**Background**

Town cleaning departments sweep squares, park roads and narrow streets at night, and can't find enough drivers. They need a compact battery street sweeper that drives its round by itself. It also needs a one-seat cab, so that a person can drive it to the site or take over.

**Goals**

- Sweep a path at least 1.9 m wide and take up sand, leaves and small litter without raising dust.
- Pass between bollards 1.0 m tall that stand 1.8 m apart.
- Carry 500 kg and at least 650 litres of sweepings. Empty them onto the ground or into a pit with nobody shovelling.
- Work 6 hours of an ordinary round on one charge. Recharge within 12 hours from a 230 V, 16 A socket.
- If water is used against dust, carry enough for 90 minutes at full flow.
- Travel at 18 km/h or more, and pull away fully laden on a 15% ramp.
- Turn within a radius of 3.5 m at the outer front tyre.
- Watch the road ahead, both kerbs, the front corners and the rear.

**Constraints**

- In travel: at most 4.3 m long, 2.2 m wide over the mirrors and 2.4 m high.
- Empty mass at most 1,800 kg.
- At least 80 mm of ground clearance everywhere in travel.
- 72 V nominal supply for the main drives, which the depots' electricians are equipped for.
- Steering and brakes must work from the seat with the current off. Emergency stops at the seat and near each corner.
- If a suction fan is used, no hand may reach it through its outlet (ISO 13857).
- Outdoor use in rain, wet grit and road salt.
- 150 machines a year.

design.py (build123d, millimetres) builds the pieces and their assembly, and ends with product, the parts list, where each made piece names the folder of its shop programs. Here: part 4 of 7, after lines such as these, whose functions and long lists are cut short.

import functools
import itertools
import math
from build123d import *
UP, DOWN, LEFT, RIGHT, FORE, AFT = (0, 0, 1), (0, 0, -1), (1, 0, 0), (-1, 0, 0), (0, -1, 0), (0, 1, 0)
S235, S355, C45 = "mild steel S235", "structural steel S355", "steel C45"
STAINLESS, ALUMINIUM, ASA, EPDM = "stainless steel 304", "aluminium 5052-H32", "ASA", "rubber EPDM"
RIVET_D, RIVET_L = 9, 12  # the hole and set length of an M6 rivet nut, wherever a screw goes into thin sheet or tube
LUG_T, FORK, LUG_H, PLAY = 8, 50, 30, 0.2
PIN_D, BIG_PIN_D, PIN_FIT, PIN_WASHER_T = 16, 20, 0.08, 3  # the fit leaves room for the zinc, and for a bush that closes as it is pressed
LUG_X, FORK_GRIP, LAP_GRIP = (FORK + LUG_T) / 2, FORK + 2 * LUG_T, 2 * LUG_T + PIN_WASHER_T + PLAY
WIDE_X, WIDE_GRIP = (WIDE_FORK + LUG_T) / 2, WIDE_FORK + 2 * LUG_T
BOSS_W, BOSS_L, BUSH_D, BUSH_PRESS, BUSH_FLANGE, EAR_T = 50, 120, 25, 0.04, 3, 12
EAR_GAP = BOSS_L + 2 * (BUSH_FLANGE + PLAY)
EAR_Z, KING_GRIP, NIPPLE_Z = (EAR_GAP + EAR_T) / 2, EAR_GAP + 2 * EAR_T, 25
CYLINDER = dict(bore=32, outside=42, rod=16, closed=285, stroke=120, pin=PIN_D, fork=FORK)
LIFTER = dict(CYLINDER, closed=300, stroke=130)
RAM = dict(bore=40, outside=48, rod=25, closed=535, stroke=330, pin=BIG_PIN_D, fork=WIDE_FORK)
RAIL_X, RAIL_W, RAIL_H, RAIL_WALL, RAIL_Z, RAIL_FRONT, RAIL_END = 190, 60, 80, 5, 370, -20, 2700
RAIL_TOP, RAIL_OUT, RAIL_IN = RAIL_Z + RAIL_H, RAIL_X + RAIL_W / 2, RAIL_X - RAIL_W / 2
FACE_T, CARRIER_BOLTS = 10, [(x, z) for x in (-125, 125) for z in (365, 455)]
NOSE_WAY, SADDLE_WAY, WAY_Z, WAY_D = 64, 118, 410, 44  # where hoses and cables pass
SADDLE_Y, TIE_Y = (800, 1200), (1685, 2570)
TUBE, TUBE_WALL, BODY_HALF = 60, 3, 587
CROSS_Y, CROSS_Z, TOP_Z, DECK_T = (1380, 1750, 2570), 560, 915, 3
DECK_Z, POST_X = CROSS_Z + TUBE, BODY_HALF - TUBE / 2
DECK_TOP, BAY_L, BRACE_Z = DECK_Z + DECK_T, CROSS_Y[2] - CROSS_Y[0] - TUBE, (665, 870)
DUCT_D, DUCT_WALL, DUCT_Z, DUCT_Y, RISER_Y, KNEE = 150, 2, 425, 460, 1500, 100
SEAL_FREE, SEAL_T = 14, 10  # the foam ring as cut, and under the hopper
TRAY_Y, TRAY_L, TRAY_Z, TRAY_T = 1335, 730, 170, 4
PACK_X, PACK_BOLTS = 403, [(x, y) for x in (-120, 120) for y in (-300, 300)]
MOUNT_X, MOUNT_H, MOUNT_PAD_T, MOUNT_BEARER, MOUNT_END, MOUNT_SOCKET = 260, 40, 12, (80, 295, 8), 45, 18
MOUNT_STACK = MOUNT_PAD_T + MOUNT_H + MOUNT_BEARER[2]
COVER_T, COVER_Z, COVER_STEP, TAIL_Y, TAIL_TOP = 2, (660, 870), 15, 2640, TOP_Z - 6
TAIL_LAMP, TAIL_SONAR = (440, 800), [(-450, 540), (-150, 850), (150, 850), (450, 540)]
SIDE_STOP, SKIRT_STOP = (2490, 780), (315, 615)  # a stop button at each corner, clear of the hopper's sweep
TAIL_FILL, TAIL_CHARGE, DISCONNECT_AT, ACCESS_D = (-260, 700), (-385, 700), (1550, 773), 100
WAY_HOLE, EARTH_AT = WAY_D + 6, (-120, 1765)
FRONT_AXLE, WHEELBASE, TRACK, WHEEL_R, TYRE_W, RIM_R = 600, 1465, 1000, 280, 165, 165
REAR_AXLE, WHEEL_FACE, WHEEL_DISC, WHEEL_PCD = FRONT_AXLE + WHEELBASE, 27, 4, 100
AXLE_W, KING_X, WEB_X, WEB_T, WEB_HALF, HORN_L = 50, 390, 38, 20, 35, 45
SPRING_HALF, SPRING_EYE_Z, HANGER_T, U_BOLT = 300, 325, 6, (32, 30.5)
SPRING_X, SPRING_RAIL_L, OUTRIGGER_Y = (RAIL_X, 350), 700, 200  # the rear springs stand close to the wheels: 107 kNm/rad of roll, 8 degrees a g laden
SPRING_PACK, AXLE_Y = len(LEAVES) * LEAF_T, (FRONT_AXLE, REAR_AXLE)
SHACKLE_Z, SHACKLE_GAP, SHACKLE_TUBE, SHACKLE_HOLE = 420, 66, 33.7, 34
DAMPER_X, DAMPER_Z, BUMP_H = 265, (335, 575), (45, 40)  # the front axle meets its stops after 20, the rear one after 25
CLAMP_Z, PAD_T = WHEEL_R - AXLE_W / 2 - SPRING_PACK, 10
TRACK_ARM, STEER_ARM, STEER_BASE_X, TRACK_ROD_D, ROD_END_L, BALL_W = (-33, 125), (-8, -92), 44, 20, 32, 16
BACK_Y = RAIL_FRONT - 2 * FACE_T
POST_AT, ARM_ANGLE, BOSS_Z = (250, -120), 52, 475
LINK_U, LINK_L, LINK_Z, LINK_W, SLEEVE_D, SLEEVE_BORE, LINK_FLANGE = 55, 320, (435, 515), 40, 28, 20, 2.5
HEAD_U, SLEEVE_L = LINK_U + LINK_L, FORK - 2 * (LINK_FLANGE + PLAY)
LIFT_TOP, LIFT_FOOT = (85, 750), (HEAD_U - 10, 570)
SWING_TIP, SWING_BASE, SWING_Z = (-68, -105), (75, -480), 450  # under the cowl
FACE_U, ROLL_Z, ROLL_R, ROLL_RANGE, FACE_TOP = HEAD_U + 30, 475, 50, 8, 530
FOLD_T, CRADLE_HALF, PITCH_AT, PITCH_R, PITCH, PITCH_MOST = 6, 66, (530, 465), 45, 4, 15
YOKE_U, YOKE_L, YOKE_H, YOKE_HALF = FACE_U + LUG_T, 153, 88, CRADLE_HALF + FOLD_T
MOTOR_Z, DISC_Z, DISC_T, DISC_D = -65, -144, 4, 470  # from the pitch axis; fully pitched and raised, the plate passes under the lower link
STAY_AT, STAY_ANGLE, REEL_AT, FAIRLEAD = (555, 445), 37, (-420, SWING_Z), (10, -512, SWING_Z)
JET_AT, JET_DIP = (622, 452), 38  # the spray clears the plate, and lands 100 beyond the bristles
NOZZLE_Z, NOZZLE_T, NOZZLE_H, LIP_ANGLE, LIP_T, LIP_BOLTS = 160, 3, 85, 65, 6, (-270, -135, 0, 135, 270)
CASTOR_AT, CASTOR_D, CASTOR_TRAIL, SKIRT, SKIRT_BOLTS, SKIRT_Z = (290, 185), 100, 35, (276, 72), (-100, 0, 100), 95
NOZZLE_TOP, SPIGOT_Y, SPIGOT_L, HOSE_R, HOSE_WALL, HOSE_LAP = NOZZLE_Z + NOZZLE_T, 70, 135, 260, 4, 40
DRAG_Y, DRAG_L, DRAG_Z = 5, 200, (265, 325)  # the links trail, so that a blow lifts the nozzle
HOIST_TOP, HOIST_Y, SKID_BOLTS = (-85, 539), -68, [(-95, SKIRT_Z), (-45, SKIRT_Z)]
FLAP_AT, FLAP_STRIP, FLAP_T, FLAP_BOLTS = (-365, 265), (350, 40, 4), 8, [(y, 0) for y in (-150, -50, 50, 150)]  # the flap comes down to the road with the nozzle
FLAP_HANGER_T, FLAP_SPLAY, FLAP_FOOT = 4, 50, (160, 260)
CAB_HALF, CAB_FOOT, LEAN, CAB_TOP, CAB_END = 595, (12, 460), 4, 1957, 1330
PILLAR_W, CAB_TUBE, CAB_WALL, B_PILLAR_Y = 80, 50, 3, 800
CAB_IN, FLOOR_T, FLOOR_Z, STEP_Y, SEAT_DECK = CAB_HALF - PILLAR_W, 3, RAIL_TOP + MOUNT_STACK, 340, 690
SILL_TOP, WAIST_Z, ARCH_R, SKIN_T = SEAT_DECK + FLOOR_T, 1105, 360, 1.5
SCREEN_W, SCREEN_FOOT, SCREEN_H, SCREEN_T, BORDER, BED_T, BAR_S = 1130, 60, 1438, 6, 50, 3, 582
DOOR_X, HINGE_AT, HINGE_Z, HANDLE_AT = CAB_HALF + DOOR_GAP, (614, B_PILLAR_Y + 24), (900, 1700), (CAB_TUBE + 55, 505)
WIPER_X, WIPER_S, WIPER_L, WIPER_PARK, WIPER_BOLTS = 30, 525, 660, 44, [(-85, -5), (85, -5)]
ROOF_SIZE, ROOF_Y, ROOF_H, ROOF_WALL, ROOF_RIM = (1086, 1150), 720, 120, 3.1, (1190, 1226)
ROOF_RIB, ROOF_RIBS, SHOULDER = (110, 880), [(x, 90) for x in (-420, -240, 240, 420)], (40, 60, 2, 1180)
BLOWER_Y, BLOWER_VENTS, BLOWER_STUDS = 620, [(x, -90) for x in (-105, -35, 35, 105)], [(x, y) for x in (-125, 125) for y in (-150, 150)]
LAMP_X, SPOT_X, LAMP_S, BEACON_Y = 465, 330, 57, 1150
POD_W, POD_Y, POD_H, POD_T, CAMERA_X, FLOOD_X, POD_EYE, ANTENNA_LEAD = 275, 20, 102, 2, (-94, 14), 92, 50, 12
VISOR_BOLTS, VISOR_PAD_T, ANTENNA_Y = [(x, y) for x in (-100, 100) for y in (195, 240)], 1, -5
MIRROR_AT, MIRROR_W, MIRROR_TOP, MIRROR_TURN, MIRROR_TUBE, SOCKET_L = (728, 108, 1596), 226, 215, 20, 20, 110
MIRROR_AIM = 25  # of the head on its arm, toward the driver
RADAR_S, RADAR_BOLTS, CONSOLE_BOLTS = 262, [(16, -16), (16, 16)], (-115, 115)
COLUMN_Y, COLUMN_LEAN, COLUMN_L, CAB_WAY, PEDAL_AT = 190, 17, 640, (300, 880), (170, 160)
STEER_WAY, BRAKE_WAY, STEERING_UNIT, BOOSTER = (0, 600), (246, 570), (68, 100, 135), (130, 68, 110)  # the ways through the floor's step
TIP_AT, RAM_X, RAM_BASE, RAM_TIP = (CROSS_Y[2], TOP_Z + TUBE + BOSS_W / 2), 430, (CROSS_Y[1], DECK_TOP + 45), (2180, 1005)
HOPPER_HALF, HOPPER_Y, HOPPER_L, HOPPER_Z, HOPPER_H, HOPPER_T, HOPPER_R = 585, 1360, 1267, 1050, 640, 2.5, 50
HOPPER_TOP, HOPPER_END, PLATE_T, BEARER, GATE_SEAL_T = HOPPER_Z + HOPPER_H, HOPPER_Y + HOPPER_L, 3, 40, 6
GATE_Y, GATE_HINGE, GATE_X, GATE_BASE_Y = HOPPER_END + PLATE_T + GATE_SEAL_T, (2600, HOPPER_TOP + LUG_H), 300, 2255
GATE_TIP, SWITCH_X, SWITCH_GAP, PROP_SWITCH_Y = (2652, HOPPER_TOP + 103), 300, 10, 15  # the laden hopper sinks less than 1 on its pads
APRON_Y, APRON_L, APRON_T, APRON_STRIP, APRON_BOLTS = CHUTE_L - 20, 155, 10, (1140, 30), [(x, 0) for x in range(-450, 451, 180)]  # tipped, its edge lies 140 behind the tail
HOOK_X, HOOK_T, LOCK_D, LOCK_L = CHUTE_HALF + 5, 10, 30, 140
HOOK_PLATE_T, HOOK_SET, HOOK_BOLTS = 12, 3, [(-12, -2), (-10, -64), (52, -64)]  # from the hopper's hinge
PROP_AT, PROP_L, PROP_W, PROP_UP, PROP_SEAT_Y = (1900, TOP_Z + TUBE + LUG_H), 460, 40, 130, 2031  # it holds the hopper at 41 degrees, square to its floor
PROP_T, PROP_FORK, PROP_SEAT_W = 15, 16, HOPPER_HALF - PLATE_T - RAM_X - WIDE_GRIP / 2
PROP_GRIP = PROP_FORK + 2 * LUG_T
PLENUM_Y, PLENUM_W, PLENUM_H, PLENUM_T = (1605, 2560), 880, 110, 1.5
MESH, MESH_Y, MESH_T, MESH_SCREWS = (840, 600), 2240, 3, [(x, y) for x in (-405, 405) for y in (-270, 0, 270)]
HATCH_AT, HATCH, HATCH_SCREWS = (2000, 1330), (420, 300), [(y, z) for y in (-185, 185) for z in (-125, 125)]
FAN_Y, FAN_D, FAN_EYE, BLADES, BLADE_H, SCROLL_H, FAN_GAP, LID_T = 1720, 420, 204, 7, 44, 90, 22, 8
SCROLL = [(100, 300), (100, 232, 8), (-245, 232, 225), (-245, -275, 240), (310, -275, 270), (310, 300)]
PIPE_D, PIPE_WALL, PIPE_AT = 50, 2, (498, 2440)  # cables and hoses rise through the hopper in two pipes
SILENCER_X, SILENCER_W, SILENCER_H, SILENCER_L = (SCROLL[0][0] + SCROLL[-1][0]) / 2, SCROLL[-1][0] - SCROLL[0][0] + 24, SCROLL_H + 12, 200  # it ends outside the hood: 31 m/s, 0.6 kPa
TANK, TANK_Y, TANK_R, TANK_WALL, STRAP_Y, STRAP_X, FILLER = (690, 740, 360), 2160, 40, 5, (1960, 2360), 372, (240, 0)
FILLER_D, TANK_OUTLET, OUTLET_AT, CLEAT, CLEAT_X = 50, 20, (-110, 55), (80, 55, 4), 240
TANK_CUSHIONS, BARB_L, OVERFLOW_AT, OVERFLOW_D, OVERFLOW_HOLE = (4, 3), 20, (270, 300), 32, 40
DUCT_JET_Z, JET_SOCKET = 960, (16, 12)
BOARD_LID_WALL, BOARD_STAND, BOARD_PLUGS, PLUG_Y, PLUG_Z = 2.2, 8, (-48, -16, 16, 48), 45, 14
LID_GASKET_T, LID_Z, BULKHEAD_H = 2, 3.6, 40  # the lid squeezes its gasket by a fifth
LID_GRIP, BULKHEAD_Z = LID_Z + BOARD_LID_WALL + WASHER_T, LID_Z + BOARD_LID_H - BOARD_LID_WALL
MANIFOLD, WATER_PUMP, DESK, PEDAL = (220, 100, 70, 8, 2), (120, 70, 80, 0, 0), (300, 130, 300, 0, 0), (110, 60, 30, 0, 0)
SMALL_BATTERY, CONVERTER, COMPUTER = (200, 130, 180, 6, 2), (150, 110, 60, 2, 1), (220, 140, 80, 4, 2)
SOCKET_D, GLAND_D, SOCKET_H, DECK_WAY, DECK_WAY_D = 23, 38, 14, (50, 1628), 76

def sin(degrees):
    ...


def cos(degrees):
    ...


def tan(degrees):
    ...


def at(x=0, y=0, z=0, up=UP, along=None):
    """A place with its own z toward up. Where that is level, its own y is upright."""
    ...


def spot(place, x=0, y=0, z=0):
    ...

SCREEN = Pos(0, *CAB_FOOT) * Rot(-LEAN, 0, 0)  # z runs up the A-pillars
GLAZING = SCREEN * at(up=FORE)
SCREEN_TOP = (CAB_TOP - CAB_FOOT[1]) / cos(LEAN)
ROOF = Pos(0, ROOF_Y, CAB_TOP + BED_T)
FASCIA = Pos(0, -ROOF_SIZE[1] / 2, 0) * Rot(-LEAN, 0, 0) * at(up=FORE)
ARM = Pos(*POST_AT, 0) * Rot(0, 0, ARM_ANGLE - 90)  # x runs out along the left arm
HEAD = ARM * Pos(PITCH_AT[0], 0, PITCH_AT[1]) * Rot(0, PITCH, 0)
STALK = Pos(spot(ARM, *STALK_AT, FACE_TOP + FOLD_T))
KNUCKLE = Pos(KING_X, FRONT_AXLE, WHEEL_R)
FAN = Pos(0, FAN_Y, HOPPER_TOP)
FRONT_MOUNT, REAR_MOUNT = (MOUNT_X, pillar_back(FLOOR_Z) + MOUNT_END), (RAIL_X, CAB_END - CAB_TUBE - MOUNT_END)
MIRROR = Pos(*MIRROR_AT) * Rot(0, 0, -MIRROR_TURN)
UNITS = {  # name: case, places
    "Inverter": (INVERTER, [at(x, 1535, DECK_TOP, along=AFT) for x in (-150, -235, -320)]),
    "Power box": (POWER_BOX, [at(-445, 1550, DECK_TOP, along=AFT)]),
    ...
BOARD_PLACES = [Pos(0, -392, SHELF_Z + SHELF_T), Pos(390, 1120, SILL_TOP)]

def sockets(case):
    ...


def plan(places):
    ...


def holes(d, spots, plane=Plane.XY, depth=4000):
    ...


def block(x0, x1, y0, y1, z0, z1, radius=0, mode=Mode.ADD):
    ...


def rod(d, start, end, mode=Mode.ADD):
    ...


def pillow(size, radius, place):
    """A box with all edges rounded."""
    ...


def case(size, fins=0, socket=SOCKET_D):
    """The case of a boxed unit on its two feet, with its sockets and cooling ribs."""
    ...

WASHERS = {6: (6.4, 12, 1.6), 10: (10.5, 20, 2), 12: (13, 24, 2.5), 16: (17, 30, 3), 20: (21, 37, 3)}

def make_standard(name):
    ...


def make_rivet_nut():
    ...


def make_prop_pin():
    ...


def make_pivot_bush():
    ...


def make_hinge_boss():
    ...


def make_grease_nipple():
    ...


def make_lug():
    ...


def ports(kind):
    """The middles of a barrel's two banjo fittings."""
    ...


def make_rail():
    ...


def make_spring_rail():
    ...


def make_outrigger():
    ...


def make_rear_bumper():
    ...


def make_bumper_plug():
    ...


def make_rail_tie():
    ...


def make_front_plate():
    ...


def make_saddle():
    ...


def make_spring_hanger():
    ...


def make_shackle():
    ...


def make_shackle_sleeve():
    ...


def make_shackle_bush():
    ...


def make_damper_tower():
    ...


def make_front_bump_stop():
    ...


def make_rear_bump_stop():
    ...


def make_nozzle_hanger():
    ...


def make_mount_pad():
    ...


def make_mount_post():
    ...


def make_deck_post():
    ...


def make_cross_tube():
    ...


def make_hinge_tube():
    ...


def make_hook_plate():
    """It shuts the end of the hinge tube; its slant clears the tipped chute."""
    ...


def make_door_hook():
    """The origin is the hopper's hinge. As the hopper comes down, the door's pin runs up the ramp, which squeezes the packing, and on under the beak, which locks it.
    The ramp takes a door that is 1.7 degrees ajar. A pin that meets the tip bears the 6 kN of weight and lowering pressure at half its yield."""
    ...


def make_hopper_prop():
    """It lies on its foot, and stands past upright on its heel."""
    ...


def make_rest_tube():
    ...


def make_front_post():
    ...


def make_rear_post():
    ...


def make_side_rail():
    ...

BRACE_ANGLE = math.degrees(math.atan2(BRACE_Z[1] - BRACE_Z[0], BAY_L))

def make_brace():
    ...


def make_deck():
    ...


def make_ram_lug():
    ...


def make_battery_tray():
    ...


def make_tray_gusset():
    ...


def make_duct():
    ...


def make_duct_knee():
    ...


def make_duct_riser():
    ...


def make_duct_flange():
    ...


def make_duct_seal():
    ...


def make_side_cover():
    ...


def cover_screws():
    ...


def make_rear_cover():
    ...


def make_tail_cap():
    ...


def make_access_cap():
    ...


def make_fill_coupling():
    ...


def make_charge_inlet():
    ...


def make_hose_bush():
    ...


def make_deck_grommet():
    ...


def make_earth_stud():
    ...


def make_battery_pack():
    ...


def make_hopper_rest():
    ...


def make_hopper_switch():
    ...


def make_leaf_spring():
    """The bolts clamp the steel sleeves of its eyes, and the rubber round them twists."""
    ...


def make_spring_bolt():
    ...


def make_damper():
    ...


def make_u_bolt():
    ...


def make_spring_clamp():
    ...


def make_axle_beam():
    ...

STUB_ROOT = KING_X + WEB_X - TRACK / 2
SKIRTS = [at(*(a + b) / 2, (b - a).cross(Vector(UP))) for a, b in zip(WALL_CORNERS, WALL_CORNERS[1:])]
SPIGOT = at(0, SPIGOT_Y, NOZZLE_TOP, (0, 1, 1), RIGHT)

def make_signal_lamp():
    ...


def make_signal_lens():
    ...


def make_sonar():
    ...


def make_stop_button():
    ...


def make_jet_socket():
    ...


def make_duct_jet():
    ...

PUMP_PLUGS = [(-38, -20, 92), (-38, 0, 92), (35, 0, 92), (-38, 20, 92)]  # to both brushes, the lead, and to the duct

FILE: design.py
def make_water_pump():
    with BuildPart() as p:
        l, w, h = WATER_PUMP[:3]
        case((l, w, 14, 0, 0))
        for x, y, z in PUMP_PLUGS:
            rod(14, (x, y, h / 2), (x, y, z))
        rod(w - 2, (-15, 0, h - w / 2), (l / 2, 0, h - w / 2))
        block(-l / 2, -15, -w / 2, w / 2, 0, h, 8)
    return p.part


def make_small_battery():
    with BuildPart() as p:
        case(SMALL_BATTERY)
    return p.part


def make_converter():
    with BuildPart() as p:
        case(CONVERTER, 8)
    return p.part


def make_computer():
    with BuildPart() as p:
        case(COMPUTER, 10)
    return p.part


DESK_STOP = (90, 0)


def make_desk():
    with BuildPart() as p:
        case(DESK)
        add(pillow((30, 190, 130), 8, Pos(-125, 0, DESK[2] + 50) * Rot(0, -20, 0)))
        rod(16, (0, 0, DESK[2]), (0, 0, DESK[2] + 50))
        add(pillow((40, 34, 70), 14, Pos(0, 0, DESK[2] + 75)))
        holes(20, [DESK_STOP], Plane.XY.offset(DESK[2]), 50)
    return p.part


def pedal():
    case(PEDAL)
    add(pillow((130, 70, 14), 5, Pos(0, 0, 62) * Rot(0, 40, 0)))


def make_pedal():
    with BuildPart() as p:
        pedal()
    return p.part


BRAKE_PORTS = [(BOOSTER[0] + 8, PEDAL_AT[0] - BRAKE_WAY[0] + y, BRAKE_WAY[1] - FLOOR_Z - FLOOR_T + z) for y, z in ((-9, -8), (9, -8), (0, 9))]  # left front, right front, rear
BOOSTER_PLUG = (BOOSTER[0] + 8, PEDAL_AT[0] - BRAKE_WAY[0] + 24, 17)


def make_brake_pedal():
    """The foot works both circuits without any current; the booster also brakes for the computer."""
    with BuildPart() as p:
        (l, w, h), y = BOOSTER, PEDAL_AT[0] - BRAKE_WAY[0]
        pedal()
        block(0, l, y - w / 2, y + w / 2, 0, h, 8)
        rod(24, (30, 0, 16), (30, y, 16))
        rod(54, (l - 40, y, h), (l - 40, y, h + 55))
        for port in (*BRAKE_PORTS, BOOSTER_PLUG):
            rod(12, (l - 8, *port[1:]), port)
    return p.part


# The parts list. A body whose name begins with * is a pair: the first half of the places is the left one

BLACK, WHITE, GREY, ZINC, YELLOW = "#1c1d1f paint", "#f2f3f1 paint", "#55595e paint", "zinc steel", "#c9b264 paint"
DARK, RUBBER, GLASS, ALLOY, BRONZE = "#202224 plastic", "black rubber", "#4c6068 clear glass", "aluminium", "bronze"
SIDES = ("left", "right")
PIECES, BODIES, LOTS, COPIES, BOXES = {}, {"chassis": []}, {}, {}, {}
built = functools.cache(lambda make: make())


def across(point):
    return Vector(-Vector(point).X, Vector(point).Y, Vector(point).Z)


def both(*places, flat=False):
    """Places on the left, then their mirror images. The piece is symmetric across its own y, or if flat across its own z."""
    planes = [Plane(p) for p in places]
    return [*places, *[Location(Plane(across(p.origin), across(p.x_dir), across(p.z_dir) * (-1 if flat else 1))) for p in planes]]


def on(place, spots, z=0, turn=Rot()):
    return [place * Pos(*s, z) * turn for s in spots]


def lot(name, part, entry, places, body, key):
    PIECES[name], count = entry, sum(n.rpartition("-")[0] == name for n in COPIES)
    BOXES[name] = part.bounding_box(optimal=False)
    names = LOTS[key or name] = [f"{name}-{count + k + 1}" for k in range(len(places))]
    for k, (copy, place) in enumerate(zip(names, places)):
        owner = body[k] if isinstance(body, list) else body.replace("*", SIDES[2 * k >= len(places)] + " ")
        BODIES.setdefault(owner, []).append(copy)
        COPIES[copy] = part.moved(place)
    return [COPIES[n] for n in names]


def made(make, material, finish, places, body="chassis", key=None, name=None, **more):
    entry = {"folder": make.__name__[5:], "material": material, "finish": finish, **more}
    return lot(name or entry["folder"].replace("_", " ").capitalize(), built(make), entry, places, body, key)


def bought(make, sold_as, finish, grams, places, body="chassis", key=None, name=None, **more):
    entry = {"bought": sold_as, "finish": finish, "grams": grams, **more}
    return lot(name or make.__name__[5:].replace("_", " ").capitalize(), built(make), entry, places, body, key)


def standard(name, size, places, body="chassis", key=None):
    return lot(name, make_standard(size), {"bought": size}, places, body, key)


def thread(d, start, end, male=False, pitch=None):
    start, end = [(0, 0, v) if isinstance(v, (int, float)) else v for v in (start, end)]
    return {"male": male, "d": d, "pitch": pitch or {6: 1, 8: 1.25, 10: 1.5, 12: 1.75, 16: 2, 20: 1.5}[d], "from": list(start), "to": list(end)}


def tapped(d, spots, z0, z1, pitch=None):
    return [thread(d, (*s, z0), (*s, z1), pitch=pitch) for s in spots]


def stud(d, length):
    return [thread(d, 0, -length, True)]


def rivet_nuts(key, grip, body="chassis"):
    """One under each screw of a lot, below what it clamps."""
    places = [COPIES[screw].location * Pos(0, 0, -grip) for screw in each(key)]
    return bought(make_rivet_nut, "knurled blind rivet nut M6", ZINC, 4, places, body, key=f"{key} nut", material=S235, threads=[thread(6, -4, -RIVET_L)])


def hose_bushes(key, places, body="chassis"):
    return bought(make_hose_bush, "hose bush 44 for a 50 hole", RUBBER, 8, places, body, key=key, material=EPDM)


def bead(make, grams, places, body="chassis"):
    return bought(make, f"polyurethane glazing adhesive on black primer, {grams} g as laid", RUBBER, grams, places, body, material="TPU")


def each(key, side=None):
    half = len(LOTS[key]) // 2
    return LOTS[key] if side is None else LOTS[key][side * half:(side + 1) * half]


def one(key, side=None):
    return each(key, side)[0]


def seams(kind, pairs):
    """Joins between all copies of the named lots that touch."""
    box = functools.cache(lambda n: COPIES[n].bounding_box(optimal=False))
    near = lambda a, b: all(lo - 0.4 < hi for p, q in ((a, b), (b, a)) for lo, hi in zip(box(p).min, box(q).max))
    return [[a, b, kind] for key, others in pairs.items() for a in each(key) for other in others.split(", ") for b in each(other)
            if (key != other or a < b) and near(a, b) and COPIES[a].distance_to(COPIES[b]) < 0.4]


def put(keys, way="+z", side=None, singly=None):
    """Steps for these lots. way is one of each copy's own axes, or a direction that is mirrored on the right side; singly: one by one, from so far."""
    steps = []
    for key in keys.split(", "):
        ways = {}
        for copy in each(key, side):
            plane = Plane(COPIES[copy].location)
            if isinstance(way, str):
                toward = getattr(plane, way[1] + "_dir") * (1 if way[0] == "+" else -1)
            else:
                toward = across(way) if COPIES[copy].bounding_box(optimal=False).center().X < -1 else Vector(way)
            ways.setdefault(tuple(round(v, 5) + 0.0 for v in toward), []).append(copy)
        for toward, names in ways.items():
            steps += [{"put": [name], "from": toward, "travel": singly} for name in names] if singly else [{"put": names, "from": toward}]
    return steps


def reach_in(key, *moves):
    """Steps for copies that go in round a corner; the moves lead from the place outward, and are mirrored on the right side."""
    return [{"put": [copy], "path": [tuple(across(move) if COPIES[copy].location.position.X < 0 else move) for move in moves]} for copy in each(key)]


def unit(keys, way, side=None):
    """The parts of one bought unit, in one step."""
    return [{"put": [n for key in keys.split(", ") for n in each(key, side)], "from": tuple(across(way) if side else way)}]


def group(name, steps, way, side=None, **more):
    name = name if side is None else f"{SIDES[side]} {name}"
    return [{"group": name, "steps": steps}, {"put": ["@" + name], "from": tuple(across(way) if side else way), **more}]


def travelled(steps, groups):
    """Each piece or group comes from its own length away, and a little more. Gives the copies that the steps put."""
    placed = []
    for step in steps:
        if "group" in step:
            groups["@" + step["group"]] = travelled(step["steps"], groups)
            continue
        sets = [groups.get(name, [name]) for name in step["put"]]
        placed += [name for names in sets for name in names]
        if "from" in step:
            way = Vector(step["from"]).normalized()
            spans = [[way.dot(Vector(corner)) for name in names for corner in box_corners(name)] for names in sets]
            step.setdefault("travel", round(max(max(s) - min(s) for s in spans)) + 10)
    return placed


def box_corners(copy):
    box = BOXES[copy.rpartition("-")[0]]
    return [spot(COPIES[copy].location, *corner) for corner in itertools.product(*zip(box.min, box.max))]


def per_side(steps):
    return [step for side in (0, 1) for step in steps(side)]


def hinge(name, base, moves, point, axis, limits=None, **more):
    return {"name": name, "type": "hinge", "on": base, "moves": moves, "at": tuple(point), "axis": tuple(axis), **({"range": limits} if limits else {}), **more}


def twin(name, base, moves, point, axis, limits=None, more=lambda side: {}):
    """A hinge on the left and its mirror image."""
    return [hinge(f"{word} {name}", base.replace("*", word + " "), f"{word} {moves}", across(point) if side else point, -across(axis) if side else axis, limits, **more(side))
            for side, word in enumerate(SIDES)]


def loop(a, b, point, axis):
    return {"between": [a, b], "at": tuple(point), "axis": tuple(axis)}


def drive(joint, fixed, moving, rated, peak, speed, brake=False):
    return {"joint": joint, "by": [fixed, moving], "rated": rated, "peak": peak, "speed": speed, "brake": brake}


OUT, BESIDE = Plane(ARM).x_dir, Plane(ARM).y_dir
SWING_PINS = (Vector(*SWING_BASE, SWING_Z), spot(ARM, *SWING_TIP, SWING_Z))
LIFT_PINS = tuple(spot(ARM, u, 0, z) for u, z in (LIFT_TOP, LIFT_FOOT))
RAM_PINS = (Vector(RAM_X, *RAM_BASE), Vector(RAM_X, *RAM_TIP))
STRUTS = {  # name: kind, the bodies at its base and its rod, both pins, their axis, the way its ports face
    "left swing": (CYLINDER, "chassis", "left mast", SWING_PINS, UP, LEFT),
    "right swing": (CYLINDER, "chassis", "right mast", [across(p) for p in SWING_PINS], UP, RIGHT),
    "left lift": (LIFTER, "left mast", "left head", LIFT_PINS, -BESIDE, UP),
    "right lift": (LIFTER, "right mast", "right head", [across(p) for p in LIFT_PINS], across(-BESIDE), UP),
    "hoist": (CYLINDER, "chassis", "nozzle", (Vector(0, *HOIST_TOP), Vector(0, HOIST_Y, NOZZLE_TOP + LUG_H)), LEFT, FORE),
    "gate": (CYLINDER, "hopper", "hopper door", (Vector(0, GATE_BASE_Y, GATE_HINGE[1]), Vector(0, *GATE_TIP)), LEFT, UP),
    "steering": (CYLINDER, "chassis", "left knuckle", (Vector(STEER_BASE_X, FRONT_AXLE + STEER_ARM[1], WHEEL_R), spot(KNUCKLE, *STEER_ARM)), UP, FORE),
    "left ram": (RAM, "chassis", "hopper", RAM_PINS, LEFT, UP),
    "right ram": (RAM, "chassis", "hopper", [across(p) for p in RAM_PINS], RIGHT, UP),
}
SWINGS, LIFTS, RAMS = [[f"{side} {name}" for side in ("left", "right")] for name in ("swing", "lift", "ram")]
STRUT_KINDS = {"Cylinder": ["hoist"], "Sensing": [*SWINGS, "steering", "gate"], "Lift": LIFTS, "Ram": RAMS}


def strut_places(names, end):
    places = []
    for name in names:
        _, _, _, pins, axis, ports = STRUTS[name]
        run = pins[1] - pins[0]
        side = Vector(axis).cross(run)
        places.append(at(*pins[end], run, side * math.copysign(1, side.dot(Vector(ports)))))
    return places, [f"{name} {('barrel', 'rod')[end]}" for name in names]


def strut_pins(*names):
    """Places and bodies of the pins at both ends; each pin's own -x is the way that its clip comes from."""
    places = [at(*(pin + Vector(axis) * (kind["fork"] / 2 + LUG_T)), axis) for name in names for kind, _, _, pins, axis, _ in [STRUTS[name]] for pin in pins]
    return places, [body for name in names for body in STRUTS[name][1:3]]


def clips(pins, grip, washer=0):
    return [p * Pos(0, 0, -grip - 2 * PLAY - washer - 1.32) for p in pins[0]], pins[1]


def washers(pins, grip):
    return [p * Pos(0, 0, -grip - 1.5 * PLAY - PIN_WASHER_T) for p in pins[0]], pins[1]


def strut_joints(name):
    kind, base, _, pins, axis, _ = STRUTS[name]
    run = pins[1] - pins[0]
    shut = kind["closed"] - run.length
    return [hinge(f"{name} trunnion", base, f"{name} barrel", pins[0], axis),
            {"name": f"{name} stroke", "type": "slide", "on": f"{name} barrel", "moves": f"{name} rod", "at": tuple(pins[0] + run * 0.6), "axis": tuple(run.normalized()),
             "range": [round(shut, 1), round(shut + kind["stroke"], 1)]}]


def strut_parts(name):
    word, k = next((word, names.index(name)) for word, names in STRUT_KINDS.items() if name in names)
    return f"{word} barrel-{k + 1}", f"{word} rod-{k + 1}"


def put_strut(name, way):
    return [{"put": list(strut_parts(name)), "from": tuple(way)}]


# Cables and hoses


def cable(d, *stops, finish=RUBBER, most=None):
    """A run through corners, each held by the body that was last named. Corners are rounded as far as they can be; it hangs free between two bodies."""
    body, held, points = "chassis", [], []
    for stop in stops:
        if isinstance(stop, str):
            body = stop
        else:
            held.append(body)
            points.append(Vector(stop))
    runs = [b - a for a, b in zip(points, points[1:])]
    turn = [0, *[tan(a.get_angle(b) / 2) for a, b in zip(runs, runs[1:])], 0]
    room = [run.length / (turn[k] + turn[k + 1] + 1e-9) for k, run in enumerate(runs)]
    taken = [0, *[turn[k + 1] * min(*pair, most or 5 * d) for k, pair in enumerate(zip(room, room[1:]))], 0]
    through = []
    for k, run in enumerate(runs):
        way, free = run.normalized(), held[k] != held[k + 1]
        ends = [(held[k], points[k] + way * taken[k]), (held[k + 1], points[k + 1] - way * taken[k + 1])]
        first, last = k == 0, k == len(runs) - 1
        keep = [first, last] if free else [True, True] if (ends[1][1] - ends[0][1]).length > 2 else [not last, last]
        through += [[name, [round(v, 1) for v in point], [round(v, 3) for v in way]] for (name, point), kept in zip(ends, keep) if kept]
    return {"d": d, "finish": finish, "through": through}


def pair(lay):
    """A run on the left and its mirror image; * in a body's name is the side."""
    runs = [lay(0), lay(1)]
    for word, sign, run in zip(SIDES, (1, -1), runs):
        run["through"] = [[name.replace("*", word + " "), *[[sign * v[0], *v[1:]] for v in both_ways]] for name, *both_ways in run["through"]]
    return runs


def plug(name, k, copy=0):
    return spot(UNITS[name][1][copy], *sockets(UNITS[name][0])[k])


def rise(point, z):
    return [Vector(point), Vector(Vector(point).X, Vector(point).Y, z)]


def over(a, b, z):
    return rise(a, z) + rise(b, z)[::-1]


def banjo(strut, k, way, length):
    """The last two corners of a hose that comes to a cylinder's port from this way."""
    port = spot(strut_places([strut], 0)[0][0], *ports(STRUTS[strut][0])[k])
    return [port + Vector(way) * length, port + Vector(way) * 10]


def board_lead(board, k, z, dx=0, dy=0):
    return rise(spot(BOARD_PLACES[board], BOARD_PLUGS[k] + dx, dy, BULKHEAD_Z + BULKHEAD_H), z)


def cab_way(side, dx, dz, front=70, back=100):
    """Through a grommet, from the cab into the bay behind it."""
    return [Vector(side * CAB_WAY[0] + dx, CAB_END + y, CAB_WAY[1] + dz) for y in (-front, back)]


def deck_way(side, dx, dy, top, low):
    return [Vector(side * DECK_WAY[0] + dx, DECK_WAY[1] + dy, z) for z in (top, low)]


def saddle_way(side, dx, dz, front):
    """Forward along the duct, through both saddles."""
    return [Vector(side * SADDLE_WAY + dx, y, WAY_Z - 20 + dz) for y in (RISER_Y + 40, front)]


def nose_way(side, dx, dz, top):
    """On through the front plate, and up behind the valve shelf."""
    x, y = side * NOSE_WAY + dx, -100 + dz
    return [*saddle_way(side, dx, dz, 250), (x, 60, WAY_Z + dz), (x, y, WAY_Z + dz), (x, y, top)]


def pipe_way(side, dx, top):
    """A slack loop beside the hopper's hinge, then up through one of its pipes."""
    x, y = side * PIPE_AT[0] + dx, PIPE_AT[1]
    return [(x, 1900, 880), (x, 2120, 880), (x, y - 120, 690), "hopper", (x, y, 690), (x, y, HOPPER_TOP + top)]


if __name__ == "__main__":
    FLIP = Rot(180, 0, 0)
    FORK_SIDES, WIDE_SIDES = (-LUG_X, LUG_X), (-WIDE_X, WIDE_X)
    SPRINGS = list(zip(SPRING_X, AXLE_Y))
    AXLES = [Pos(s * x, y, WHEEL_R) for x, y in SPRINGS for s in (1, -1)]
    EYE_PLATES = lambda end, gap: both(*[at(x + s * (gap + HANGER_T) / 2, y + end, SPRING_EYE_Z, LEFT) for s in (-1, 1) for x, y in SPRINGS], flat=True)
    SHACKLE_TOPS = both(*[at(x, y + SPRING_HALF, SHACKLE_Z, LEFT) for x, y in SPRINGS])
    SPRING_EYES = [(x, y - SPRING_HALF, SPRING_EYE_Z, RAIL_W) for x, y in SPRINGS] + [(x, y + SPRING_HALF, z, SHACKLE_GAP) for x, y in SPRINGS for z in (SPRING_EYE_Z, SHACKLE_Z)]
    AXLE_SIDES = (-(AXLE_W + HANGER_T) / 2, (AXLE_W + HANGER_T) / 2)
    DAMPER_FEET, DAMPER_TOPS = [[p for y in AXLE_Y for p in both(at(DAMPER_X, y + AXLE_W / 2 + HANGER_T, z, AFT))] for z in DAMPER_Z]
    FRONT_WHEEL, REAR_WHEEL = [at(TRACK / 2, y, WHEEL_R, LEFT) for y in AXLE_Y]
    WHEELS, WHEEL_BODIES = both(FRONT_WHEEL) + both(REAR_WHEEL), [f"{s} {end} wheel" for end in ("front", "rear") for s in SIDES]
    BRAKE = FRONT_WHEEL * Pos(0, 0, STUB_ROOT + WEB_T)
    TRACK_PIN = KNUCKLE * Pos(*TRACK_ARM, -EAR_GAP / 2 - EAR_T - BALL_W / 2)
    POST, TIP = ARM * Pos(0, 0, BOSS_Z), at(RAM_X, *TIP_AT, LEFT)
    BUSHED = lambda place, length: [place * turn * Pos(0, 0, length / 2) for turn in (Rot(), FLIP)]
    AXLE_BOSS, HINGE_BOSS = KNUCKLE * Rot(0, 0, -90), TIP * Rot(0, 0, 180)  # their nipples face aft
    NIPPLES = lambda place, z: both(place * at(-BOSS_W / 2, 0, z, RIGHT))
    PIN_LOCK = lambda place, way: place * at(up=way) * Pos(0, 0, (BIG_PIN_D - PIN_FIT) / 2 + 16)
    UPRIGHT = lambda v: ARM * at(0, v, 0, FORE)  # a plate that stands along the arm
    LINKS = [ARM * at(LINK_U - LINK_W / 2, 0, z, LEFT, DOWN) for z in LINK_Z]
    LINK_EYES = [ARM * at(u, 0, z, FORE) for z in LINK_Z for u in (LINK_U, HEAD_U)]
    LINK_BODIES = [f"{s} {n} link" for s in SIDES for n in ("lower", "upper")]
    LINK_PINS = (both(*[p * Pos(0, 0, FORK_GRIP / 2) * Rot(0, 0, 90 if k < 2 else -90) for k, p in enumerate(LINK_EYES)]), [f"{s} {b}" for s in SIDES for b in ("mast", "head") * 2])
    YOKE = ARM * Pos(YOKE_U, 0, ROLL_Z)
    BRUSH_MOTOR = HEAD * Pos(0, 0, MOTOR_Z)
    STAY = ARM * at(STAY_AT[0], -YOKE_HALF, STAY_AT[1], FORE)
    JET = spot(ARM, JET_AT[0], YOKE_HALF + FOLD_T, JET_AT[1])
    SPRAY = OUT * cos(JET_DIP) + Vector(DOWN) * sin(JET_DIP)
    JETS = [at(*JET, BESIDE, BESIDE.cross(SPRAY)), at(*across(JET), across(BESIDE), across(BESIDE).cross(across(SPRAY)))]
    STALK_FACE = STALK * at(up=FORE)
    DRAG_X = [RAIL_OUT + LUG_T / 2 + k * (LUG_T + PIN_WASHER_T + PLAY) for k in range(3)]  # hanger, link, post
    DRAG_EYES = [at(DRAG_X[1], y, z, way) for z in DRAG_Z for y, way in ((DRAG_Y, RIGHT), (DRAG_Y + DRAG_L, LEFT))]
    DRAG_PINS = (both(*[at(DRAG_X[k + 1] + LUG_T / 2 + PLAY * (1 - k), DRAG_Y + k * DRAG_L, z, LEFT, FORE) for z in DRAG_Z for k in (0, 1)]), ["chassis", "nozzle"] * 4)
    CASTOR = Pos(*CASTOR_AT, NOZZLE_Z)
    CASTORS = [CASTOR, Pos(across(CASTOR.position))]
    FLAP, FLAP_GRIPS = at(0, *FLAP_AT, LEFT), [(s, FLAP_T / 2 + FLAP_STRIP[2] + FLAP_HANGER_T * (s[0] > 0)) for s in FLAP_BOLTS]
    SKIRT_SCREWS = [p for skirt in SKIRTS for p in on(skirt, [(x, 0) for x in SKIRT_BOLTS], LIP_T + NOZZLE_T)]
    CUFFS = ([SPIGOT * Pos(0, 0, SPIGOT_L - HOSE_LAP / 2), at(0, DUCT_Y + HOSE_LAP / 2, DUCT_Z, AFT)], ["nozzle", "chassis"])
    DRAG_BODIES = [f"{s} {n} drag link" for s in SIDES for n in ("lower", "upper")]
    KING_PINS = lambda place, body: (both(place * Pos(0, 0, KING_GRIP / 2)), body)
    TIP_PINS = (both(TIP * Pos(0, 0, WIDE_GRIP / 2)), "hopper")
    RIB_X = GATE_X + LUG_T + PIN_WASHER_T + PLAY  # the shim between rib and lug is chosen to suit
    GATE_PINS = (both(at(RIB_X + LUG_T / 2 + PLAY, *GATE_HINGE, LEFT, DOWN)), "hopper")
    PROP_PIN, PROP_SWITCH = ([at(POST_X + PROP_GRIP / 2, *PROP_AT, LEFT)], "chassis"), Pos(POST_X, CROSS_Y[0] + PROP_SWITCH_Y, TOP_Z + TUBE)
    MESH_FACE = Pos(0, MESH_Y, HOPPER_TOP - HOPPER_T - PLENUM_H) * FLIP
    PACKS = [Pos(x, TRAY_Y, TRAY_Z) for x in (PACK_X, -PACK_X)]
    DUCT_JET, OVERFLOW = at(0, RISER_Y + DUCT_D / 2 - DUCT_WALL + JET_SOCKET[1], DUCT_JET_Z, AFT), Pos(0, TANK_Y, DECK_TOP) * Pos(*OVERFLOW_AT)
    HOPPER, HOOK = Pos(0, HOPPER_Y, HOPPER_Z), at(HOOK_X, *TIP_AT, LEFT)
    HATCH_FACE = at(HOPPER_HALF, *HATCH_AT, LEFT)
    APRON, REAR_BUMPER = Pos(0, HOPPER_END + APRON_Y, HOPPER_Z - PLATE_T), at(-BODY_HALF, RAIL_END + RAIL_W / 2, RAIL_Z + RAIL_H / 2, LEFT)
    FAN_FACE = FAN * Pos(0, 0, SCROLL_H + LID_T)
    SILENCER = FAN * Pos(SILENCER_X, SCROLL[0][1], 0)
    MOUNTS = both(Pos(*FRONT_MOUNT, FLOOR_Z), Pos(*REAR_MOUNT, SEAT_DECK))
    SIDE_X = CAB_HALF - CAB_TUBE / 2
    IN_SCREEN = lambda y, s: SCREEN * at(-CAB_IN, y, s, LEFT)
    WIPER = GLAZING * Pos(0, WIPER_S, 0)
    SPINDLES, WIPER_BODIES = on(WIPER, [(WIPER_X, 0), (-WIPER_X, 0)], 0, Rot(0, 0, WIPER_PARK)), ["wiper arm", "idler arm"]
    HINGES = both(*[Pos(*HINGE_AT, z) for z in HINGE_Z], flat=True)
    STRIKER = SCREEN * at(CAB_HALF - PILLAR_W / 2, CAB_TUBE, HANDLE_AT[1], AFT)
    SIGNALS, SPOTS = [on(ROOF * FASCIA, [(x, LAMP_S), (-x, LAMP_S)]) for x in (LAMP_X, SPOT_X)]
    TAIL = at(0, TAIL_Y, 0, AFT)
    TAIL_LAMPS = on(TAIL, [TAIL_LAMP, (-TAIL_LAMP[0], TAIL_LAMP[1])])

    SONARS, SIDE_STOPS, SKIRT_STOPS = on(TAIL, TAIL_SONAR), both(at(BODY_HALF + COVER_T, *SIDE_STOP, LEFT)), both(at(CAB_HALF + SKIN_T, *SKIRT_STOP, LEFT))
    FILL, CHARGE = [at(x, TAIL_Y, z, AFT) for x, z in (TAIL_FILL, TAIL_CHARGE)]
    SPIGOTS = [at(OUTLET_AT[0], TANK_Y - TANK[1] / 2, DECK_TOP + OUTLET_AT[1], FORE), at(TAIL_FILL[0], TANK_Y + TANK[1] / 2, TAIL_FILL[1], AFT)]
    ROOF_TOP = CAB_TOP + BED_T + ROOF_H
    VISOR_Z = ROOF_TOP + VISOR_PAD_T
    BLOWER = Pos(0, BLOWER_Y, ROOF_TOP)
    SHOULDERS = both(ROOF * at(CAB_HALF - 3 - SHOULDER[0] / 2, -4 - SHOULDER[3] / 2, ROOF_WALL + SHOULDER[1] / 2, AFT))
    POD, BEACON, ANTENNA = Pos(0, POD_Y, VISOR_Z - POD_H), Pos(0, BEACON_Y, ROOF_TOP), Pos(0, ANTENNA_Y, VISOR_Z + POD_T)
    RADAR, CONSOLE = SCREEN * Pos(CAB_HALF, 0, RADAR_S), SCREEN * Pos(0, 0, SCREEN_TOP - CAB_TUBE)
    MIRRORS = both(MIRROR * Pos(MIRROR_W, 0, 38) * Rot(0, 0, MIRROR_AIM), flat=True)
    BEHIND = lambda places, t: [p * Pos(0, 0, -t) * FLIP for p in places]
    BULKHEADS = [p * Pos(x, 0, BULKHEAD_Z) for p in BOARD_PLACES for x in BOARD_PLUGS]
    CYLINDER_NAME = "hydraulic cylinder 32/16 x 120, 16 MPa"
    SENSING_NAME, LIFTER_NAME = [f"hydraulic cylinder 32/16 x {kind['stroke']}, 16 MPa, with position sensor 12 V on CAN" for kind in (CYLINDER, LIFTER)]
    MANIFOLD_NAME = "valve manifold, priority inlet and seven sections with load-holding, float and relief valves, 12 V 12 W coils"
    RAM_NAME = "hydraulic cylinder 40/25 x 330, 16 MPa, with spherical eyes and load-holding valve"
    AXLE_NAME = "traction motor 72 V 7.5 kW on a 20:1 transaxle, with encoder, hydraulic drum brakes and spring-applied motor brake"
    WHEEL_NAME = "steel wheel 4.5J x 13, PCD 100, with tyre 165/70R13C 88/86, 750 kg at 25 km/h"
    BEARING_NAME, INNER_NAME = "tapered roller bearing 30205", "tapered roller bearing 32006"
    MOTOR_NAME, FAN_NAME = "orbital hydraulic motor 80 cm3, SAE A flange, shaft 25", "flange motor 72 V 5.5 kW 4560 rpm with encoder, shaft 24"
    WIPER_NAME, BLADE_NAME = "wiper gear motor 12 V 40 W with two spindles", "pantograph wiper arms 660 with blade 550"
    BUSH_NAME, COLUMN_NAME = "flanged bronze bush 20 x 25 x 20", "steering column with wheel, hydrostatic steering unit 32 cm3 and two-channel steering valve 12 V on CAN"
    HINGE_NAME, HANDLE_NAME, MIRROR_NAME = "door hinge 80 with a weld-on leaf and a screw-on foot", "sprung slam latch with two catches, paddle and inner knob", "truck mirror 170 x 320 with ball clamp"
    SIGNAL_NAME, WORK_NAME, ANTENNA_NAME = "LED signal lamp 12 V 4 W, 104 round", "LED work lamp 12 V 15 W, 88 round", "GNSS antenna 5 V 0.2 W on a stalk"
    RADAR_NAME, NIPPLE_NAME = "corner radar 12 V 3 W with plug", "grease nipple DIN 71412 M6"
    HOSE_NAME = "suction hose 150 with cuffs, polyurethane-coated fabric on a wire helix"
    CASTOR_NAME = "swivel castor 100 x 32, elastic rubber on sealed ball bearings, 150 kg, stem M12"
    SWITCH_NAME, STOP_NAME = "inductive proximity switch 12 V, range 20 on all metals, face to the top or side", "emergency stop button, two contacts 12 V"
    assembly = Compound(children=[
        *made(make_rail, S235, BLACK, [at(x, RAIL_FRONT, RAIL_Z + RAIL_H / 2, AFT) for x in (RAIL_X, -RAIL_X)]),  # Rail
        *made(make_rail_tie, S235, BLACK, [at(-RAIL_IN, y, RAIL_Z + RAIL_H / 2, LEFT) for y in TIE_Y]),  # Rail tie
        *made(make_outrigger, S235, BLACK, both(*[at(RAIL_OUT, REAR_AXLE + s * OUTRIGGER_Y, RAIL_Z + RAIL_H / 2, LEFT) for s in (-1, 1)])),  # Outrigger
        *made(make_spring_rail, S235, BLACK, [at(s * SPRING_X[1], REAR_AXLE - SPRING_RAIL_L / 2, RAIL_Z + RAIL_H / 2, AFT) for s in (1, -1)]),  # Spring rail
        *made(make_rear_bumper, S235, BLACK, [REAR_BUMPER]),  # Rear bumper
        *bought(make_bumper_plug, "ribbed plug for tube 80 x 60", DARK, 30, [REAR_BUMPER * end for end in (FLIP, Pos(0, 0, 2 * BODY_HALF))], material="TPE"),  # Bumper plug
        *made(make_front_plate, S235, BLACK, [at(0, RAIL_FRONT - FACE_T / 2, 0, FORE)]),  # Front plate
        *made(make_saddle, S235, BLACK, [at(0, y, DUCT_Z, FORE) for y in SADDLE_Y]),  # Saddle
        *made(make_spring_hanger, S235, BLACK, EYE_PLATES(-SPRING_HALF, RAIL_W)),  # Spring hanger
        *made(make_shackle_sleeve, S235, BLACK, SHACKLE_TOPS),  # Shackle sleeve
        *bought(make_shackle_bush, "steel-cased silent bush 12 x 25 x 60, inner tube 66", ZINC, 110, SHACKLE_TOPS),  # Shackle bush
        *made(make_shackle, S355, BLACK, EYE_PLATES(SPRING_HALF, SHACKLE_GAP)),  # Shackle
        *made(make_damper_tower, S235, BLACK, both(*[at(0, y + side, 0, FORE) for y in AXLE_Y for side in AXLE_SIDES], flat=True)),  # Damper tower
        *bought(make_front_bump_stop, "rubber bump stop 50 x 45 with M8 stud", RUBBER, 110, both(at(RAIL_X, FRONT_AXLE, RAIL_Z, DOWN)), material="rubber NR", threads=stud(8, 12)),  # Front bump stop
        *bought(make_rear_bump_stop, "rubber bump stop 50 x 40 with M8 stud", RUBBER, 100, both(at(SPRING_X[1], REAR_AXLE, RAIL_Z, DOWN)), material="rubber NR", threads=stud(8, 12)),  # Rear bump stop
        *made(make_nozzle_hanger, S235, BLACK, both(at(DRAG_X[0], DRAG_Y, 0, LEFT), flat=True)),  # Nozzle hanger
        *made(make_mount_post, S235, BLACK, both(Pos(*REAR_MOUNT, RAIL_TOP))),  # Mount post
        *made(make_mount_pad, S235, BLACK, [m * Pos(0, 0, MOUNT_PAD_T / 2 - MOUNT_STACK) for m in MOUNTS]),  # Mount pad
        *made(make_battery_tray, S235, BLACK, both(Pos(PACK_X, TRAY_Y, TRAY_Z))),  # Battery tray
        *made(make_tray_gusset, S235, BLACK, both(*[at(RAIL_OUT + TRAY_T, TRAY_Y + s * (TRAY_L / 2 - 7), TRAY_Z, FORE) for s in (-1, 1)], flat=True)),  # Tray gusset
        *made(make_duct, STAINLESS, BLACK, [at(0, DUCT_Y, DUCT_Z, AFT)]),  # Duct
        *made(make_duct_knee, STAINLESS, BLACK, [at(0, RISER_Y - KNEE, DUCT_Z, (0, 1, 1), RIGHT)]),  # Duct knee
        *made(make_duct_riser, STAINLESS, BLACK, [at(0, RISER_Y, DUCT_Z + KNEE, UP, RIGHT)]),  # Duct riser
        *bought(make_jet_socket, "stainless weld socket M10, 16 x 12", BLACK, 12, [DUCT_JET], material=STAINLESS, threads=[thread(10, 0, -JET_SOCKET[1])]),  # Jet socket
        *bought(make_duct_jet, "cone spray jet M10 with hose tail", "brass", 30, [DUCT_JET], threads=stud(10, 14)),  # Duct jet
        *made(make_duct_flange, STAINLESS, BLACK, [Pos(0, RISER_Y, HOPPER_Z - SEAL_T - PLATE_T / 2)]),  # Duct flange
        *made(make_duct_seal, "foam", RUBBER, [Pos(0, RISER_Y, HOPPER_Z - SEAL_T)]),  # Duct seal
        *made(make_deck_post, S235, BLACK, both(*[Pos(RAIL_X, y, RAIL_TOP) for y in CROSS_Y])),  # Deck post
        *made(make_cross_tube, S355, BLACK, [at(-BODY_HALF, y, CROSS_Z + TUBE / 2, LEFT) for y in CROSS_Y]),  # Cross tube
        *made(make_hinge_tube, S355, BLACK, [at(HOOK_PLATE_T - HOOK_X, CROSS_Y[2], TOP_Z + TUBE / 2, LEFT)]),  # Hinge tube
        *made(make_hook_plate, S355, BLACK, both(HOOK * Pos(0, 0, -HOOK_PLATE_T / 2), flat=True)),  # Hook plate
        *made(make_door_hook, S355, BLACK, both(HOOK * Pos(0, 0, HOOK_T / 2), flat=True)),  # Door hook
        *standard("Hook washer", "ISO7089 M12", both(*on(HOOK, HOOK_BOLTS, HOOK_T))),  # Hook washer
        *standard("Hook bolt", "ISO4017 M12x25", both(*on(HOOK, HOOK_BOLTS, HOOK_T + WASHERS[12][2]))),  # Hook bolt
        *made(make_rest_tube, S235, BLACK, [at(-BODY_HALF, CROSS_Y[0], TOP_Z + TUBE / 2, LEFT)]),  # Rest tube
        *made(make_deck, S235, BLACK, [Pos(0, 0, DECK_Z + DECK_T / 2)]),  # Deck
        *made(make_front_post, S235, BLACK, both(Pos(POST_X, CROSS_Y[0], DECK_Z))),  # Front post
        *made(make_rear_post, S235, BLACK, both(Pos(POST_X, CROSS_Y[2], DECK_Z))),  # Rear post
        *made(make_side_rail, S235, BLACK, both(at(POST_X, CROSS_Y[0] + TUBE / 2, TOP_Z + TUBE / 2, AFT, LEFT))),  # Side rail
        *made(make_lug, S235, BLACK, [at(POST_X + s * (PROP_FORK + LUG_T) / 2, *PROP_AT, LEFT) for s in (-1, 1)], key="Prop lug"),  # Lug
        *made(make_hopper_prop, S355, "#c8201c paint", [at(POST_X, *PROP_AT, RIGHT)], "prop"),  # Hopper prop
        *made(make_prop_pin, C45, ZINC, *PROP_PIN),  # Prop pin
        *standard("Clip", "DIN6799 12", *clips(PROP_PIN, PROP_GRIP), key="Prop clip"),  # Clip
        *made(make_brace, S235, BLACK, [at(x, CROSS_Y[0] + TUBE / 2, BRACE_Z[0], (0, cos(BRACE_ANGLE), sin(BRACE_ANGLE))) for x in (POST_X, -POST_X)]),  # Brace
        *made(make_ram_lug, S235, BLACK, both(*[at(RAM_X + x, *RAM_BASE, LEFT) for x in WIDE_SIDES], flat=True)),  # Ram lug
        *made(make_hinge_boss, S235, BLACK, both(HINGE_BOSS)),  # Hinge boss
        *bought(make_pivot_bush, BUSH_NAME, BRONZE, 45, both(*BUSHED(TIP, FORK - 2 * (BUSH_FLANGE + PLAY))), key="Hinge bush", material="phosphor bronze"),  # Pivot bush
        *bought(make_grease_nipple, NIPPLE_NAME, ZINC, 3, NIPPLES(HINGE_BOSS, 0), key="Hinge nipple", threads=stud(6, 5.5)),  # Grease nipple
        *bought(make_hopper_rest, "polyurethane pad 50 x 35, 95 Shore A, with M6 stud", RUBBER, 110, both(Pos(RAM_X, CROSS_Y[0], TOP_Z + TUBE)), material="TPU", threads=stud(6, 14)),  # Hopper rest
        *rivet_nuts("Hopper rest", 0),  # Rivet nut
        *bought(make_hopper_switch, SWITCH_NAME, "#e08a1e plastic", 60, [Pos(SWITCH_X, CROSS_Y[0], TOP_Z + TUBE)], threads=stud(6, 14)),  # Hopper switch
        *rivet_nuts("Hopper switch", 0),  # Rivet nut
        *bought(make_hopper_switch, SWITCH_NAME, "#e08a1e plastic", 60, [PROP_SWITCH], name="Prop switch", threads=stud(6, 14)),  # Prop switch
        *rivet_nuts("Prop switch", 0),  # Rivet nut
        *bought(make_battery_pack, "LiFePO4 battery pack 73.6 V 230 Ah with BMS, fuse, contactor, thermistor and touch-proof plugs", GREY, 160000, PACKS, threads=tapped(10, PACK_BOLTS, 0, 25)),  # Battery pack
        *standard("Pack bolt", "ISO4017 M10x20", both(*on(Pos(PACK_X, TRAY_Y, TRAY_Z), PACK_BOLTS, -TRAY_T, FLIP))),  # Pack bolt
        *made(make_side_cover, ALUMINIUM, WHITE, both(at(BODY_HALF + COVER_T / 2, 0, 0, LEFT), flat=True)),  # Side cover
        *made(make_rear_cover, ALUMINIUM, WHITE, [Pos(0, TAIL_Y, 0)]),  # Rear cover
        *made(make_tail_cap, ALUMINIUM, WHITE, [Pos(0, TAIL_Y, TAIL_TOP + COVER_T / 2)]),  # Tail cap
        *standard("Cover screw", "ISO7380 M6x16", both(*on(at(up=LEFT), cover_screws() + [(CROSS_Y[2] + COVER_STEP, z) for z in COVER_Z], BODY_HALF + COVER_T))),  # Cover screw
        *rivet_nuts("Cover screw", COVER_T),  # Rivet nut
        *bought(make_signal_lamp, SIGNAL_NAME, DARK, 120, TAIL_LAMPS, key="Tail lamp", threads=stud(10, 18)),  # Signal lamp
        *bought(make_signal_lens, SIGNAL_NAME, "#cdb8b4 plastic", 60, TAIL_LAMPS, key="Tail lens"),  # Signal lens
        *standard("Lamp nut", "ISO4035 M10", BEHIND(TAIL_LAMPS, COVER_T), key="Tail lamp nut"),  # Lamp nut
        *bought(make_sonar, "ultrasonic sensor 12 V 0.5 W", DARK, 30, SONARS, threads=stud(20, 20)),  # Sonar
        *bought(make_stop_button, STOP_NAME, "#c8201c plastic", 60, SIDE_STOPS, key="Side stop", threads=stud(20, 20)),  # Stop button
        *bought(make_stop_button, STOP_NAME, "#c8201c plastic", 60, SKIRT_STOPS, key="Skirt stop", threads=stud(20, 20)),  # Stop button
        *bought(make_fill_coupling, "water claw coupling with non-return valve", "brass", 250, [FILL], threads=stud(20, 20)),  # Fill coupling
        *bought(make_charge_inlet, "mains inlet 230 V 16 A with earth and cap", "#2458a8 plastic", 150, [CHARGE], threads=stud(20, 20)),  # Charge inlet
        *standard("Panel nut", "ISO4035 M20x1.5", BEHIND([*SONARS, FILL, CHARGE], COVER_T)),  # Panel nut
        *standard("Panel nut", "ISO4035 M20x1.5", BEHIND(SIDE_STOPS, COVER_T), key="Side stop nut"),  # Panel nut
        *standard("Panel nut", "ISO4035 M20x1.5", BEHIND(SKIRT_STOPS, SKIN_T), key="Skirt stop nut"),  # Panel nut
        *bought(make_access_cap, "blanking cap 100", RUBBER, 45, both(at(BODY_HALF + COVER_T, *DISCONNECT_AT, LEFT)), material=EPDM),  # Access cap
        *bought(make_earth_stud, "earth stud M6 with nut and ring lug, to weld on", ZINC, 12, [Pos(*EARTH_AT, DECK_TOP)], material=S235),  # Earth stud
        *bought(make_deck_grommet, "grommet 76 for an 84 hole", RUBBER, 25, both(Pos(*DECK_WAY, DECK_Z + DECK_T / 2)), material=EPDM),  # Deck grommet
        *hose_bushes("Saddle bush", both(*[at(SADDLE_WAY, y - LUG_T / 2, WAY_Z - 20, FORE) for y in SADDLE_Y])),  # Hose bush
        *hose_bushes("Nose bush", both(at(NOSE_WAY, RAIL_FRONT, WAY_Z, AFT))),  # Hose bush
        *hose_bushes("Carrier bush", both(at(NOSE_WAY, BACK_Y, WAY_Z, FORE))),  # Hose bush

        *bought(make_leaf_spring, "leaf spring 600 x 50, four leaves of 8, with centre pin and sleeved rubber eyes", BLACK, 6200, AXLES, material="spring steel"),  # Leaf spring
        *bought(make_u_bolt, "square U-bolt M10 x 51", ZINC, 150, [a * Pos(s * U_BOLT[0], 0, 0) for a in AXLES for s in (-1, 1)], material="bolt steel 23MnB4",
                threads=[thread(10, (0, y, CLAMP_Z - WHEEL_R - PAD_T - 16), (0, y, CLAMP_Z - WHEEL_R + 10), True) for y in (-U_BOLT[1], U_BOLT[1])]),  # U bolt
        *made(make_spring_clamp, S235, BLACK, on(Pos(), plan(AXLES), CLAMP_Z - PAD_T / 2)),  # Spring clamp
        *standard("Clamp nut", "ISO7040 M10", [a * Pos(i * U_BOLT[0], j * U_BOLT[1], CLAMP_Z - PAD_T - WHEEL_R) * FLIP for a in AXLES for i in (-1, 1) for j in (-1, 1)]),  # Clamp nut
        *bought(make_spring_bolt, "hexagon bolt with plain shank ISO 4014 M12 x 100, 10.9", ZINC, 105, both(*[at(x + gap / 2 + HANGER_T, y, z, LEFT) for x, y, z, gap in SPRING_EYES]),
                material="bolt steel 23MnB4", threads=[thread(12, -70, -100, True)]),  # Spring bolt
        *standard("Spring nut", "ISO7040 M12", both(*[at(x - gap / 2 - HANGER_T, y, z, RIGHT) for x, y, z, gap in SPRING_EYES])),  # Spring nut
        *bought(make_damper, "telescopic shock absorber 190 to 285 with sleeved rubber eyes", BLACK, 1100, [Pos(s * DAMPER_X, y, DAMPER_Z[0]) for y in AXLE_Y for s in (1, -1)]),  # Damper
        *standard("Damper bolt", "ISO4017 M12x80", DAMPER_FEET, key="Damper foot bolt"),  # Damper bolt
        *standard("Damper bolt", "ISO4017 M12x80", DAMPER_TOPS),  # Damper bolt
        *standard("Spring nut", "ISO7040 M12", BEHIND(DAMPER_FEET, AXLE_W + 2 * HANGER_T), key="Damper foot nut"),  # Spring nut
        *standard("Spring nut", "ISO7040 M12", BEHIND(DAMPER_TOPS, AXLE_W + 2 * HANGER_T), key="Damper nut"),  # Spring nut
        *made(make_axle_beam, S355, BLACK, [at(BOSS_W / 2 - KING_X, FRONT_AXLE, WHEEL_R, LEFT)]),  # Axle beam
